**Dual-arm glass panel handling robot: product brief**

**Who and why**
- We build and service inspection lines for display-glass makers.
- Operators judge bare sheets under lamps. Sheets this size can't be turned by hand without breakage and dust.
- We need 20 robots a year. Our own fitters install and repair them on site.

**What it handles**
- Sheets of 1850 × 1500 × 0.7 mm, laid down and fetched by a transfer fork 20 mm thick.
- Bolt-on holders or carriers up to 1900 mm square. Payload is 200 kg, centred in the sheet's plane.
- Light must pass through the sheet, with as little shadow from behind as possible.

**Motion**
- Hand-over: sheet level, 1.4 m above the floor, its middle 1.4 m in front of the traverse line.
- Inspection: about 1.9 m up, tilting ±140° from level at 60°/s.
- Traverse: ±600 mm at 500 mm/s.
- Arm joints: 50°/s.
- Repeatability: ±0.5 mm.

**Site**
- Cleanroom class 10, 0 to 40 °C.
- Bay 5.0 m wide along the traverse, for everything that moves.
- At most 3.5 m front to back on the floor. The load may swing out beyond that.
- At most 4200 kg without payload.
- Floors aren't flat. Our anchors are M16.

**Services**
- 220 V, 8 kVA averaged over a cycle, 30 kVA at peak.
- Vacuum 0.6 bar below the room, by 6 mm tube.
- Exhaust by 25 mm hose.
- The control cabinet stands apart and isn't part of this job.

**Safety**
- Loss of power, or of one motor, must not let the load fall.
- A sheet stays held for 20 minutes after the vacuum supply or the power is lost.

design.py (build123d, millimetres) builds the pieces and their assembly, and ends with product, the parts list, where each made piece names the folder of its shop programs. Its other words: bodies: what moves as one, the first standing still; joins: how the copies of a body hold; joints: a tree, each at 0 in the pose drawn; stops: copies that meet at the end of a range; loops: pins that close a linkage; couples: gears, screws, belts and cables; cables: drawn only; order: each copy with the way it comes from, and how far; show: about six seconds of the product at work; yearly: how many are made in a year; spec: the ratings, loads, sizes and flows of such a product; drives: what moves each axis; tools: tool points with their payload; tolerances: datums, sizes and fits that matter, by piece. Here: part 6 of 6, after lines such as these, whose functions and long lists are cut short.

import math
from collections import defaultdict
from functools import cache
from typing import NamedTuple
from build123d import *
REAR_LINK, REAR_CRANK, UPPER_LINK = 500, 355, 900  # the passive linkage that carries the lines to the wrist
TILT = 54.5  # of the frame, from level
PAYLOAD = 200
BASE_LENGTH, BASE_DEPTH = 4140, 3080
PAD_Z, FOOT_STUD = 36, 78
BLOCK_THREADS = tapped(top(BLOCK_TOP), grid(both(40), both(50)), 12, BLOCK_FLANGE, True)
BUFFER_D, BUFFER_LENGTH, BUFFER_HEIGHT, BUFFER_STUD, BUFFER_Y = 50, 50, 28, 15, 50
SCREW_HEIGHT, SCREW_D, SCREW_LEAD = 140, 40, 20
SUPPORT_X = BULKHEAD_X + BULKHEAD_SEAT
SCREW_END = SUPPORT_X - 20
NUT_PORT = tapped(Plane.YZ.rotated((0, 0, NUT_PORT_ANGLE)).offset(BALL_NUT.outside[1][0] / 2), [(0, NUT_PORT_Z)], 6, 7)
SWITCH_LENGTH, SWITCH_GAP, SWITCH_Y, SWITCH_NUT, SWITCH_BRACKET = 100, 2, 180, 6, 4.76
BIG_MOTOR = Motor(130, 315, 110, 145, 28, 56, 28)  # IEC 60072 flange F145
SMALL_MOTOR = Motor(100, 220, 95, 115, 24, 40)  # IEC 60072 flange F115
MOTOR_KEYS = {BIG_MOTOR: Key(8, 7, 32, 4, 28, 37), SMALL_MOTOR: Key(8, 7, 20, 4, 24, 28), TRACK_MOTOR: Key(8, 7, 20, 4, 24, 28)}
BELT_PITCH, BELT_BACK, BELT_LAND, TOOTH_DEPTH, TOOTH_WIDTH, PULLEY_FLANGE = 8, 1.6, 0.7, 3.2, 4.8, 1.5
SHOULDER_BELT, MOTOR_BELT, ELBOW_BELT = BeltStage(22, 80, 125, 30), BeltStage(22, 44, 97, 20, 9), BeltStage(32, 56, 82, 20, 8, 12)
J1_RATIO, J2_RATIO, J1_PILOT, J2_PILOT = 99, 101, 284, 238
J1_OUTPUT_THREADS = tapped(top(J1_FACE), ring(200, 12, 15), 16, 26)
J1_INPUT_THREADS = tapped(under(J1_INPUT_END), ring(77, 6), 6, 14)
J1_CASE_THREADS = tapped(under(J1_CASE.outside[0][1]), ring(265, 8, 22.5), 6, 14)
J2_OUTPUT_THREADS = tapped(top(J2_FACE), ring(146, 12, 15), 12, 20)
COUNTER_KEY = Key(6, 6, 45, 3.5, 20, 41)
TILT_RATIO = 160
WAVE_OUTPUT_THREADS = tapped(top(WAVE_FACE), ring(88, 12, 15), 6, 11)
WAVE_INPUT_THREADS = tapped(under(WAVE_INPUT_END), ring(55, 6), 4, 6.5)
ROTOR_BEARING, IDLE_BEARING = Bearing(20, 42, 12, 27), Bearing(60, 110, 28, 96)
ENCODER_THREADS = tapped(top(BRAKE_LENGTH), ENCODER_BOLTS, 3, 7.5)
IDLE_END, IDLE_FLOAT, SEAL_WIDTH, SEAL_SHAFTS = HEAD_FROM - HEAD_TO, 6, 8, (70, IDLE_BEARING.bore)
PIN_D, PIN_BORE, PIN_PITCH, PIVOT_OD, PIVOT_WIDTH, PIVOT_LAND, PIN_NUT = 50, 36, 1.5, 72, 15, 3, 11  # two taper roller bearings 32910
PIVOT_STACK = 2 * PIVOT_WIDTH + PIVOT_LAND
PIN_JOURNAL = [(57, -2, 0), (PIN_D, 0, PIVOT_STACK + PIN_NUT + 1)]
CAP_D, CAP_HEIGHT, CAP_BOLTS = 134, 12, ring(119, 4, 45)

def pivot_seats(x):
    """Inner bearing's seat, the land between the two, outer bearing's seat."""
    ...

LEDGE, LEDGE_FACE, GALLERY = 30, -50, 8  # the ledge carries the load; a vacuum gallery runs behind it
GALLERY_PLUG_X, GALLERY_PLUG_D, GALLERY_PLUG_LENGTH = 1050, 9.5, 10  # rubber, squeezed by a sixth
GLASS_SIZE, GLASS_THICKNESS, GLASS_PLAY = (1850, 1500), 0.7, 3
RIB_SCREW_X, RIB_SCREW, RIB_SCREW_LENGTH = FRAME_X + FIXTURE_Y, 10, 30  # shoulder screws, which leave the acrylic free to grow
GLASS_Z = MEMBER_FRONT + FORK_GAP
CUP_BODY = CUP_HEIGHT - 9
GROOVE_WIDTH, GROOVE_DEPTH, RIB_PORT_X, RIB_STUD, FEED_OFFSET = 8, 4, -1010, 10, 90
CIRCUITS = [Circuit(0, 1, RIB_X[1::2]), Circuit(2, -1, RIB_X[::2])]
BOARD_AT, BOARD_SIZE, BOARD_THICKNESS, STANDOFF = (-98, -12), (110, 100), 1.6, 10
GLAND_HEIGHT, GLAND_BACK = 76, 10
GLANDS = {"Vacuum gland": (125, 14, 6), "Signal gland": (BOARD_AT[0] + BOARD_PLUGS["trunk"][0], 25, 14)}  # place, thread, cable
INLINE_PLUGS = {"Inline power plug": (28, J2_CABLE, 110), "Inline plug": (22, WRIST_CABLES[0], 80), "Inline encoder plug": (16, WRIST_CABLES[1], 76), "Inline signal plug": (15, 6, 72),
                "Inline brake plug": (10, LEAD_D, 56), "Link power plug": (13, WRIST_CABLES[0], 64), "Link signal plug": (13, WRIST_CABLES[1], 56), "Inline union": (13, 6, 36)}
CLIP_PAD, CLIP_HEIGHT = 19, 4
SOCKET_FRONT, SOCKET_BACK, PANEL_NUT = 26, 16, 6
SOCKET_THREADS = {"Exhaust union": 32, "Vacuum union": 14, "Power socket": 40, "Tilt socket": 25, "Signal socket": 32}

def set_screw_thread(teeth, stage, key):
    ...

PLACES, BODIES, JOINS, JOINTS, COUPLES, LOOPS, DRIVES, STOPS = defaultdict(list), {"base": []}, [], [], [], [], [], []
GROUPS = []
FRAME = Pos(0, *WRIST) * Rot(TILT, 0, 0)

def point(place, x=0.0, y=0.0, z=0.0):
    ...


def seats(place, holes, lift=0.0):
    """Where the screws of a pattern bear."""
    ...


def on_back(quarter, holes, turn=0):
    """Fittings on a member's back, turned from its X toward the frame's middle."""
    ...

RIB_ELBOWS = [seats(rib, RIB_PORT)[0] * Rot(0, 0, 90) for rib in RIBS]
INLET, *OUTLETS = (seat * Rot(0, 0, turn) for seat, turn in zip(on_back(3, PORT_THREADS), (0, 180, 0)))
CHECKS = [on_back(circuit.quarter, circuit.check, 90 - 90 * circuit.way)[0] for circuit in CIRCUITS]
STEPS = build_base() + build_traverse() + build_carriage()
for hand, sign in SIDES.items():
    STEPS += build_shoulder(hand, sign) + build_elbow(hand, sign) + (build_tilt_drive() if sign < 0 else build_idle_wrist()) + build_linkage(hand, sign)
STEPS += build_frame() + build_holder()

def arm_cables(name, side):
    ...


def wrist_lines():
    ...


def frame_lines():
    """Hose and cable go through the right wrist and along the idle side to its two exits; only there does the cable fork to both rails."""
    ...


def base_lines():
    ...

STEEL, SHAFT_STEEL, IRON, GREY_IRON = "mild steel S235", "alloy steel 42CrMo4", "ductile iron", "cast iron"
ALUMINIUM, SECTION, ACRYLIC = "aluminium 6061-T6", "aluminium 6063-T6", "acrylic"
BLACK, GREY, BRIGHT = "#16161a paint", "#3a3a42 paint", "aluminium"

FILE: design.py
MADE = [(STEEL, BLACK, ["Base long rim", "Base end rim", "Base stringer", "Base bearer", "Base long tie", "Base middle tie", "Base short tie", "Foot pad", "Track pad",
                        "Bulkhead", "Cable tray", "Hose tray", "Connector panel", "Track beam", "Track end plate", "Stop block", "Striker", "Switch bracket", "Carriage plate",
                        "Carrier shelf", "Junction hood", "Hood lid", "Beam tube", "Hatch cover", "Beam cover", "Beam flange", "Beam pad",
                        "Left exhaust duct", "Duct feeder", "Tow arm", "Conduit", "Conduit bracket"]),
        (STEEL, "blackened steel", ["Track shim", "Screw drive housing", "Screw tail housing", "Nut bracket", "Shoulder shim", "Motor plate", "Cable tube", "Cable tube flange"]),
        (STEEL, GREY, ["Hub cover", "Belt cover", "Elbow cover", "Plug cover", "Upper link cover", "Rear link cover", "Frame hub"]),
        (IRON, BLACK, ["Pedestal"]),
        (IRON, GREY, ["Shoulder housing", "Lower arm", "Belt case", "Forearm", "Rear link", "Rear crank", "Upper link"]),
        (SHAFT_STEEL, "bright steel", ["Countershaft", "Elbow input shaft", "Rotor shaft"]),
        (SHAFT_STEEL, "nickel", ["Trunnion", "Pivot pin", "Wrist pin"]),
        (ALUMINIUM, BRIGHT, ["Shoulder cover", "Countershaft cap", "Pulley cap", "Tilt motor housing", "Idle housing", "Corner block", "Upper link cap"]),
        (ALUMINIUM, GREY, ["Rear link cap"]),
        (SECTION, BRIGHT, ["Frame rail", "Frame feed rail", "Frame drive side", "Frame idle side"]),
        (ACRYLIC, "clear", ["Holder rib", "Cup strip", "Sheet stop"]),
        ("FR4", "green", ["Encoder board"]),
        (SHAFT_STEEL, "ground steel", ["Bearing spacer"]),
        (STEEL, "blackened steel", ["Wrist deck"]),
        (ALUMINIUM, BRIGHT, ["Brake plate", "Tank end"])]
PIECES = {name: {"folder": name.lower().replace(" ", "_"), "material": material, "finish": finish} for material, finish, names in MADE for name in names}


def thread(male, d, pitch, z0, z1):
    return {"male": male, "d": d, "pitch": pitch, "from": [0, 0, z0], "to": [0, 0, z1]}


def threads_of(*patterns):
    return [{"male": False, "d": holes.d, "pitch": holes.pitch, "from": point(seat), "to": point(seat, z=-holes.depth)}
            for holes in patterns if holes.kind == "tapped" for seat in seats(Location(), holes)]


def buy(name, sold_as, material, finish, grams, threads=(), **more):
    PIECES[name] = {"bought": sold_as, "material": material, "finish": finish, "grams": grams, **({"threads": list(threads)} if threads else {}), **more}


# The fine threads of made pieces.
for title in ("Pivot pin", "Wrist pin"):
    PIECES[title]["threads"] = [thread(True, PIN_D, PIN_PITCH, PIVOT_STACK, PIN_JOURNAL[1][2])]

for title in PLACES:
    kind, _, size = title.rpartition(" ")
    standard = {"Cap screw": "ISO4762", "Thread lock screw": "ISO4762", "Button screw": "ISO7380", "Thread lock set screw": "ISO4026", "Dowel": "ISO2338", "Washer": "ISO7089"}.get(kind)
    if standard:
        PIECES[title] = {"bought": f"{standard} {size}", **({"finish": "blackened steel"} if "screw" in kind else {})}
    elif kind == "Key":
        buy(title, f"parallel key DIN6885 A {size.replace('x', ' x ')}, steel C45", "steel C45", "bright steel", round(math.prod(map(int, size.split("x"))) * 0.0074))
PIECES |= {"Foot nut": {"bought": "ISO4035 M20"}, "Switch nut": {"bought": "ISO4035 M12x1"},
           "Clinch nut": {"bought": "CLINCH M5"}, "Earth stud": {"bought": "ISO4762 M5x10"}, "Earth nut": {"bought": "ISO4032 M5"}}
PIECES |= {f"Rotor bearing {part} ring": {"bought": "BEARING 6004"} for part in ("inner", "outer")}
buy("Pull dowel", "dowel with internal thread ISO 8735 10 m6 x 24, hardened", "bearing steel 100Cr6", "ground steel", 12)
buy("Shoulder screw", f"shoulder screw ISO 7379 {RIB_SCREW} x {RIB_SCREW_LENGTH}, M8, with locking patch", "stainless steel 304", "stainless steel", 33,
    [thread(True, 8, 1.25, -RIB_SCREW_LENGTH, -RIB_SCREW_LENGTH - 13)])
for title, sold_as, grams in (("Support bearing", "ball screw support bearing, 60 degree angular contact, 30 x 62 x 15, sealed", (85, 140)),
                              ("Tail bearing", "deep groove ball bearing 6206-2RS, 30 x 62 x 16", (65, 135)),
                              ("Countershaft bearing", "deep groove ball bearing 6904-2RS, 20 x 37 x 9", (13, 25)),
                              ("Input bearing", "self-aligning ball bearing 2205-2RS, 25 x 52 x 18, sealed", (63, 97)),
                              ("Idle bearing", "toroidal roller bearing C 2212, 60 x 110 x 28, greased, floats 8 each way", (720, 400))):
    for part, weight in zip(("inner", "outer"), grams):
        buy(f"{title} {part} ring", sold_as, "bearing steel 100Cr6", "ground steel", weight)
for title, grams in (("Pivot bearing cone", 125), ("Pivot bearing cup", 60)):
    buy(title, "taper roller bearing 32910, 50 x 72 x 15", "bearing steel 100Cr6", "ground steel", grams)
buy("Pivot seal", "axial lip sealing washer 57 x 76 x 2", "rubber NBR", "black rubber", 3, flexible=True)
for shaft_d in SEAL_SHAFTS:
    buy(f"Shaft seal {shaft_d}", f"rotary shaft seal DIN 3760 A, {shaft_d} x {IDLE_BEARING.outside} x {SEAL_WIDTH}", "rubber NBR", "black rubber", 25, flexible=True)
buy("Wave washer", "wave spring washer for a bearing of 42, three waves, free height 3.5, 100 N at 2", "spring steel", "blackened spring steel", 1.4, flexible=True)
buy("Grease nipple", "conical grease nipple with ball check, straight, M8 x 1, 9 across flats", "zinc steel", "zinc steel", 4.4, [thread(True, 8, 1, 0, -5.5)])
buy("Grease elbow", "push-in elbow for grease M6, 6 mm tube, swivelling, 250 bar", "brass", "nickel", 11, [thread(True, NUT_PORT.d, 1, 0, -6)])
buy("Pivot nut", "slotted lock nut KM10, M50 x 1.5, 70 x 11, self-locking", "steel C45", "blackened steel", 150, [thread(False, PIN_D, PIN_PITCH, 0, PIN_NUT)])
buy("Screw lock nut", "slotted lock nut M30 x 1.5, 45 x 12, self-locking", "steel C45", "blackened steel", 78, [thread(False, 30, 1.5, 0, 12)])
for title, sold_as, grams in (("Shaft circlip 25", "shaft circlip DIN 471 25 x 1.2", 2), ("Shaft circlip 30", "shaft circlip DIN 471 30 x 1.5", 3.5),
                              ("Shaft circlip 60", "shaft circlip DIN 471 60 x 2", 13), ("Bore circlip 52", "bore circlip DIN 472 52 x 2", 8), ("Bore circlip 110", "bore snap ring SB 110 x 2.5", 30)):
    buy(title, sold_as, "spring steel", "blackened spring steel", grams, flexible=True)
buy("Levelling foot", "levelling foot M20 x 60, solid steel base 60, 45 kN", "stainless steel 304", "stainless steel", 410, [thread(True, 20, 2.5, 18, FOOT_STUD)])
buy("Profile rail", "profile rail 45, 1976 long", "bearing steel", "ground steel", 21500)
buy("Rail block", "profile rail block 45, flanged, with wipers and a grease port in its top, 77 kN", "bearing steel", "ground steel", 2900, threads_of(BLOCK_THREADS))
BUFFER = "cellular polyurethane crash buffer 50 x 50, one stud M8 x 15, 156 J in 35 mm"
buy("Buffer stud", BUFFER, "zinc steel", "zinc steel", 36, [thread(True, 8, 1.25, 0, -BUFFER_STUD)])
buy("Buffer cushion", BUFFER, "polyurethane foam", "black rubber", 50)
SCREW_SET = f"ball screw and nut 40 x 20, thread {2 * SCREW_END} long, 38 kN"
buy("Ball screw", SCREW_SET, "bearing steel", "bright steel", 13700,
    [thread(True, SCREW_D, SCREW_LEAD, -SCREW_END, SCREW_END), thread(True, 30, 1.5, SUPPORT_X + 20, SCREW_END + 56)])
buy("Ball nut", SCREW_SET, "bearing steel", "grey steel", 1750, [thread(False, SCREW_D, SCREW_LEAD, -86, 14), *threads_of(NUT_PORT)])
buy("Coupling", "disc coupling 63 x 64 with clamp hubs, bores 25 and 24, keyed, 40 N m", "aluminium 7075-T6", "aluminium", 450)
for title, rating, grams in (("Servo motor 6 kW", "19.1 N m, 3000 rpm rated, 5000 at most, flange 130, with 25 N m brake", (21500, 410)),
                             ("Servo motor 3 kW", "9.55 N m, 3000 rpm rated, 5000 at most, flange 100, with 12 N m brake", (9000, 240)),
                             ("Servo motor 1.8 kW", "11.5 N m, 1500 rpm rated, 3000 at most, rotor 28 kg cm2, flange 130, with 19.6 N m brake", (11000, 240))):
    sold_as = f"AC {title[0].lower()}{title[1:]}, 200 V, {rating}, absolute encoder and thermal protector"
    buy(title, sold_as, "aluminium, steel and copper", "black paint", grams[0])
    buy(f"{title} shaft", sold_as, "steel C45", "bright steel", grams[1])
for title, teeth, stage, key, grams in (("J1 motor pulley", SHOULDER_BELT.small, SHOULDER_BELT, MOTOR_KEYS[BIG_MOTOR], 450),
                                        ("J2 motor pulley", MOTOR_BELT.small, MOTOR_BELT, MOTOR_KEYS[SMALL_MOTOR], 350),
                                        ("Countershaft large pulley", MOTOR_BELT.large, MOTOR_BELT, COUNTER_KEY, 1690),
                                        ("Countershaft small pulley", ELBOW_BELT.small, ELBOW_BELT, COUNTER_KEY, 870)):
    buy(title, f"timing pulley 8M, {teeth} teeth, {stage.width} mm belt, bore {key.shaft}, keyway", "steel C45", "blackened steel", grams, threads_of(set_screw_thread(teeth, stage, key)))
buy("J2 input pulley", f"timing pulley 8M, {ELBOW_BELT.large} teeth, 20 mm belt, bore 25, keyway", "steel C45", "blackened steel", 2870)
buy("J1 reducer pulley", f"timing pulley 8M, {SHOULDER_BELT.large} teeth, 30 mm belt, bore 62, bell-shaped", "steel C45", "blackened steel", 4500)
for title, stage in (("J1 belt", SHOULDER_BELT), ("J2 motor belt", MOTOR_BELT), ("J2 input belt", ELBOW_BELT)):
    buy(title, f"timing belt 8M with carbon cords, 8 mm pitch, {stage.width} wide, endless, {stage.teeth * BELT_PITCH} long, {stage.teeth} teeth, {60 * stage.width} N working pull",
        "polyurethane", "black rubber", round(stage.teeth * stage.width * 0.036), flexible=True)
TENSIONER = "eccentric belt tensioner, roller 52 x 25 on a sealed bearing, throw 8, for an M8 screw"
buy("Tensioner hub", TENSIONER, "bearing steel 100Cr6", "bright steel", 190)
buy("Tensioner roller", TENSIONER, "bearing steel 100Cr6", "bright steel", 200)
# A cycloidal reducer's catalogue torque holds at 15 rpm; at the arms' top speed of 8.3 rpm it gives 1.19 times as much for the same life: 5830 and 2920 N m.
for title, sold_as, grams, outlet, inlet in (
        ("J1 reducer", f"cycloidal reducer, hollow, sealed, {J1_RATIO} to 1, 4900 N m at 15 rpm, 12250 N m peak, with its main bearings", (14500, 38800, 4200), J1_OUTPUT_THREADS, J1_INPUT_THREADS),
        ("J2 reducer", f"cycloidal reducer, sealed, {J2_RATIO} to 1, 2450 N m at 15 rpm, 6125 N m peak, with its main bearings", (9600, 24000, 950), J2_OUTPUT_THREADS, None),
        ("Tilt reducer", f"strain wave reducer size 40, sealed, hollow shaft, {TILT_RATIO} to 1, 294 N m, with crossed roller bearing", (5240, 1540, 660), WAVE_OUTPUT_THREADS, WAVE_INPUT_THREADS)):
    buy(f"{title} case", sold_as, "alloy steel", "grey steel", grams[0], threads_of(J1_CASE_THREADS) if outlet is J1_OUTPUT_THREADS else ())
    buy(f"{title} output", sold_as, "bearing steel", "bright steel", grams[1], threads_of(outlet))
    buy(f"{title} input", sold_as, "alloy steel", "bright steel", grams[2], threads_of(inlet) if inlet else ())
for title, sold_as, grams in (("J1 brake", "spring-applied brake 90 N m, 24 V 60 W, hollow flange hub, bore 64, 170 x 40", (3600, 1500)),
                              ("J2 brake", "spring-applied brake 40 N m, 24 V 40 W, bore 24, 148 x 55", (4300, 420))):
    buy(title, sold_as, STEEL, "zinc steel", grams[0])
    buy(f"{title} disc", sold_as, "steel hub, aluminium disc with linings", "black linings", grams[1])
TILT_MOTOR, TILT_BRAKE = "frameless torque motor 115 x 25, bore 72, 4.3 N m, 200 V winding with thermal protector", "spring-applied brake 4 N m, 24 V, bore 14, 87 x 36"
TILT_ENCODER = "absolute kit encoder 44 x 14, bore 10, multi-turn, 17 bit"
buy("Tilt stator", TILT_MOTOR, "laminated silicon steel", "steel", 660)
buy("Tilt winding", TILT_MOTOR, "copper, potted", "copper", 130)
buy("Tilt rotor", TILT_MOTOR, "steel ring with neodymium magnets", "nickel", 350)
buy("Tilt brake", TILT_BRAKE, STEEL, "zinc steel", 900, threads_of(ENCODER_THREADS))
buy("Tilt brake disc", TILT_BRAKE, "steel hub, aluminium disc with linings", "black linings", 90)
buy("Tilt encoder", TILT_ENCODER, "PBT-GF30", "black plastic", 30)
buy("Tilt encoder hub", TILT_ENCODER, "aluminium", "aluminium", 7)

# 25 cups hold the sheet of 47 N with 725 N, and the ten of the smaller circuit alone with 290 N. They have no valves of their own:
# one uncovered cup, of bore 2.2, lets in more than its circuit's valve of 1.6 passes, so the gallery stays under 0.2 bar and its switch open.
CUP = f"flat vacuum suction cup 25 mm, polyurethane, on a plain stem M5 x {CUP_BODY} with gasket, 29 N at 0.6 bar"
buy("Suction cup fitting", CUP, "aluminium", "aluminium", 7, [thread(True, 5, 0.8, 0, -7.5)])
buy("Suction cup", CUP, "polyurethane", "clear", 0.9, flexible=True)
buy("Glass sheet", f"display glass sheet, sixth generation, {GLASS_SIZE[0]} x {GLASS_SIZE[1]} x {GLASS_THICKNESS}", "glass", "clear", 4800, prop=True)
buy("Vacuum elbow", "push-in elbow M5 with gasket, 6 mm tube, swivelling", "brass", "nickel", 9, [thread(True, 5, 0.8, 0, -4)])
buy("Check valve", "push-in elbow M5 with check valve for vacuum and gasket, 6 mm tube, swivelling", "brass", "nickel", 11, [thread(True, 5, 0.8, 0, -4)])
buy("Gallery plug", f"rubber sealing plug {GALLERY_PLUG_D} x {GALLERY_PLUG_LENGTH}, for a bore of {GALLERY}", "rubber NBR", "black rubber", 0.8, flexible=True)
buy("Rib elbow", f"push-in elbow M5 x {RIB_STUD} with gasket, 6 mm tube, swivelling", "brass", "nickel", 10, [thread(True, 5, 0.8, 0, -RIB_STUD)])
buy("Vacuum switch", "vacuum switch M5 with gasket, 24 V, -0.4 bar", "PBT-GF30", "black plastic", 16, [thread(True, 5, 0.8, 0, -4)])
buy("Vacuum valve", "3/2 solenoid valve for vacuum, 24 V 2 W, latching, orifice 1.6, sub-base ports with O-rings", "aluminium", "aluminium", 110)
for title, sold_as, grams in (("Cable carrier end", "closed cleanroom cable carrier, inside 120 x 36, radius 150, 1130 long, self-supporting, with end brackets and strain relief", 900),
                              ("Hose carrier end", "closed cleanroom cable carrier for side mounting, inside 36 x 36, radius 100, 980 long, with end brackets and strain relief", 400)):
    buy(title, sold_as, "PA6-GF30", "black plastic", grams)
for title, sold_as, grams in (("Inline power plug", "circular power connector M23, cable plug and socket, keyed, 8 poles, 600 V 30 A", 130),
                              ("Inline plug", "circular power connector M17, cable plug and socket, keyed, 9 poles, 600 V 14 A", 55),
                              ("Inline encoder plug", "circular signal connector M12, cable plug and socket, screened, A-coded, 8 poles, 30 V 2 A", 36),
                              ("Inline signal plug", "circular signal connector M12, cable plug and socket, A-coded, 12 poles, 30 V 1.5 A", 30),
                              ("Inline brake plug", "circular connector M8, cable plug and socket, keyed, 3 poles, 60 V 4 A", 12),
                              ("Link power plug", "push-pull connector 13, cable plug and socket, key A, 8 poles, 300 V 10 A", 20),
                              ("Link signal plug", "push-pull connector 13, cable plug and socket, screened, key B, 10 poles, 50 V 2 A", 18),
                              ("Inline union", "straight push-in union, 6 mm tube", 5)):
    buy(title, sold_as, "aluminium and PA6", "nickel", grams)
    buy(f"{title} clip", f"self-adhesive cable clip {CLIP_PAD} x {CLIP_PAD} with releasable strap, for {INLINE_PLUGS[title][0]} mm", "PA6", "black plastic", 2)
buy("Lead clip", "cushioned steel clip for a lead of 4, for a screw M5", "zinc steel", "zinc steel", 4.4)
buy("Cable clamp", "two-part strain relief clamp for cables of 8 and 6, two screws M4", "PA6", "black plastic", 8)
buy("Overtravel switch", "inductive proximity switch M12 x 1, 100 long, 24 V, range 4", "brass", "nickel", 55, [thread(True, 12, 1, 0, SWITCH_LENGTH)])
buy("Standoff", "hexagon board spacer M3 x 10 with stud", "brass", "brass", 2.2,
    [thread(True, 3, 0.5, 0, -6), thread(False, 3, 0.5, STANDOFF, STANDOFF - 6)])
for title, sold_as, grams in (("Power socket", "circular power connector, panel socket M40, keyed, 8 poles: three and earth of 600 V 70 A, four of 30 A", 170),
                              ("Tilt socket", "circular power connector, panel socket M25, keyed, 8 poles: three and earth of 600 V 30 A, four of 7 A", 60),
                              ("Signal socket", "circular signal connector, panel socket M32, keyed, 24 poles", 90),
                              ("Vacuum union", "bulkhead push-in union M14, 6 mm tube", 22), ("Exhaust union", "bulkhead hose union M32, 25 mm hose", 55)):
    buy(title, sold_as, "aluminium", "nickel", grams, [thread(True, SOCKET_THREADS[title], 1.5, 0, -SOCKET_BACK)])
for title, (_, size, way_through) in GLANDS.items():
    buy(title, f"cable gland M{size} x 1.5 for {way_through} mm", "brass", "nickel", 2 * size, [thread(True, size, 1.5, 0, -GLAND_BACK)])
for size in sorted(set(SOCKET_THREADS.values())):
    buy(f"Panel nut M{size}", f"panel nut M{size} x 1.5, {size + 8} across flats", "brass", "nickel", round(0.9 * size), [thread(False, size, 1.5, 0, PANEL_NUT)])
buy("Cover grommet", "snap-in rubber grommet for a 20 mm hole, bore 15, 3 mm panel", "rubber", "black rubber", 2.17, flexible=True)
buy("Frame grommet", "snap-in rubber grommet for a 20 mm hole, bore 15, 6 mm panel", "rubber", "black rubber", 2.3, flexible=True)
buy("Conduit bush", "rubber conduit end bush for tube 25.4 x 1.6, bore 19", "rubber EPDM", "black rubber", 2)
buy("Cable grip", "split rubber cable grip 54 x 14, for cables of 13 and 6", "rubber EPDM", "black rubber", 25)
buy("Port grip", "split rubber cable grip 50 x 14, for cables of 20, 13, 7 and 6", "rubber EPDM", "black rubber", 25)
buy("Cable entry", "split snap-in rubber cable entry for an opening 124 x 32, for cables of 20, 20, 13, 13 and 8", "rubber EPDM", "black rubber", 60, flexible=True)
buy("Earth lug", "earthing ring terminal M5 with toothed lock washer tongue, 10 mm2, crimped", "copper", "tin", 2)
buy("Hole plug", "blanking grommet for a 20 mm hole, flat head 24", "rubber EPDM", "#b8bcc2 rubber", 1.8, flexible=True)
buy("Tensioner plug", "blanking grommet for a 40 mm hole, flat head 44", "rubber EPDM", "#3a3a42 rubber", 5.5, flexible=True)
buy("Duct plug", "tube end plug for tube 88.9 x 88.9 x 3.2", "polyethylene", "black plastic", 50)

# The taper bearings' cups are pressed into the links, and their cones slide on the pins when the nut sets them.
TOLERANCES = {title: {"general": "ISO 2768-mK", "datums": [[0, CAP_D / 2, 0]],
                      "features": [{"at": [x, 0, (seat.z0 + seat.z1) / 2], "d": seat.d, "size": [-0.016, 0.016], "ra": 1.6} for x in ends for seat in pivot_seats(x)[::2]]}
              for title, ends in (("Rear link", [0]), ("Upper link", [0, UPPER_LINK]))}
TOLERANCES |= {title: {"general": "ISO 2768-mK", "datums": [[PIN_D / 2 + 2, 0, 0]], "features": [{"at": [PIN_D / 2, 0, PIVOT_WIDTH], "size": "h7", "ra": 0.8}]}
               for title in ("Pivot pin", "Wrist pin")}
TOLERANCES["Bearing spacer"] = {"general": "ISO 2768-mK", "datums": [[17.5, 0, -5]], "features": [{"at": [17.5, 0, 5], "place": 0.005, "ra": 0.4}]}

product = {
    "name": "Dual-arm glass panel handling robot",
    "yearly": 20,
    "pieces": PIECES,
    "bodies": BODIES,
    "joins": JOINS,
    "joints": JOINTS,
    "stops": STOPS,
    "loops": LOOPS,
    "couples": COUPLES,
    "drives": DRIVES,  # four axes: the left and the right motor of J1, and of J2, run in step
    "tolerances": TOLERANCES,
    # The rated load is bolted to the frame's ledges, with its middle in the sheet's plane; each arm takes half of it. The cups hold only the sheet.
    "tools": [{"on": member, "at": point(FRAME, side * RIB_SCREW_X, 0, GLASS_Z), "payload_kg": PAYLOAD / 2} for member, side in (("Frame drive side-1", -1), ("Frame idle side-1", 1))],
    # The controller's cabinet (220 V, 8 kVA, 30 kVA peak) is left out. It holds the six servo drivers, the brakes' relays, and the
    # contactors that the stop buttons open. Its safety-rated limits keep J1, J2 and T in their ranges, and it stops and brakes all axes
    # if the left and the right motor of a joint differ in place or torque, as they do when a belt fails. The brakes on the reducers' inputs
    # then hold each arm with its own half of the load, whatever its belts do.
    # All lines end at the connector panel; earth runs in every power cable, and to studs on the base, the carriage and the tilt
    # motor's housing. The cabinet's breakers and fuses guard every rail.
    # Motor rails, 200 V three-phase from the drivers. Each motor has a socket and a screened cable of its own, with four cores and two pairs:
    #   J1 left and right 32 A, limited to 64 A peak, 10 mm2 (43 A in the carrier), sockets of 70 A;
    #   J2 left and right 17 A, limited to 26 A peak, 2.5 mm2 (18 A in the carrier), sockets of 70 A, inline plugs of 30 A;
    #   X 17 A, 42 A peak, 2.5 mm2, socket of 70 A; T 3.5 A, 10 A peak, 0.75 mm2, socket of 30 A, inline plugs of 14 A and 10 A.
    # Brake rail, 24 V 16 A from the cabinet: the first pair in each motor's cable, 1.5 mm2 on J1 and J2; each brake closes without it.
    #   A motor's brake takes 0.9 A at most; the brake on its reducer's input lies on the same pair, by a plug of 4 A: J1 2.5 A, J2 1.7 A.
    # Thermal protectors: the second pair in each motor's cable, to its driver's input.
    # Encoder rail, 5 V 1 A from the drivers, by the signal sockets: X straight; the others by the 14 mm trunk and the encoder board,
    #   whose 3.6 V cell keeps their turn counts, behind a diode and a resistor. One serial pair for each encoder.
    # Signal rail, 24 V 1 A from the cabinet: two overtravel switches straight to the safety inputs; by the encoder board and one cable to
    #   the frame, both vacuum switches in series (input) and both vacuum valves side by side (output, 4 W).
    # Vacuum runs from its union to the idle side's gallery, by a check valve into each rail's tank, by that rail's valve into its gallery,
    # and by a short tube into each rib. The switches close only when every cup has sealed on the sheet; until then the controller doesn't
    # tilt, and if one opens it turns the frame level. The valves latch. If the supply fails or the hose parts, each tank keeps its
    # circuit over 0.4 bar for 19 minutes at a leak of 0.1 l a minute, and over 0.2 bar, which still holds the sheet, for 39.
    # The factory's exhaust draws dust and heat out of belt cases, arms and beam by the hose.
    "cables": base_lines() + arm_cables("left", -1) + arm_cables("right", 1) + wrist_lines() + frame_lines(),
    "order": GROUPS + STEPS,
    "show": [{"move": {"X": -450, "left J1": 25, "left J2": 15, "T": 10 - TILT}, "seconds": 1.8},
             {"move": {"X": 0, "left J1": 55, "left J2": 60, "T": 30}, "seconds": 1.6},
             {"move": {"X": 450, "T": -60}, "seconds": 1.8},
             {"move": {"X": 0, "left J1": 0, "left J2": 0, "T": 0}, "seconds": 1.6}],
    "spec": {"size": [BASE_LENGTH, BASE_DEPTH, None], "grams": 3_700_000, "volts": 220, "watts": 8000,
             # The vacuum, as bar under the room's pressure: along a rib, each rail's gallery and tank, and the idle side's gallery.
             "flows": [{"of": "air", "bar": 0.6, "in": point(start, z=-2), "out": point(end, z=-2), "bore": 2}
                       for start, end in ((PLACES["Suction cup"][4], RIB_ELBOWS[0]), (OUTLETS[1], INLET),
                                          *[pair for circuit, check in zip(CIRCUITS, CHECKS) for tank, gallery in [on_back(circuit.quarter, circuit.valve_ways)]
                                            for pair in ((on_back(circuit.quarter, circuit.feeds)[0], gallery), (tank, check))])]},
}
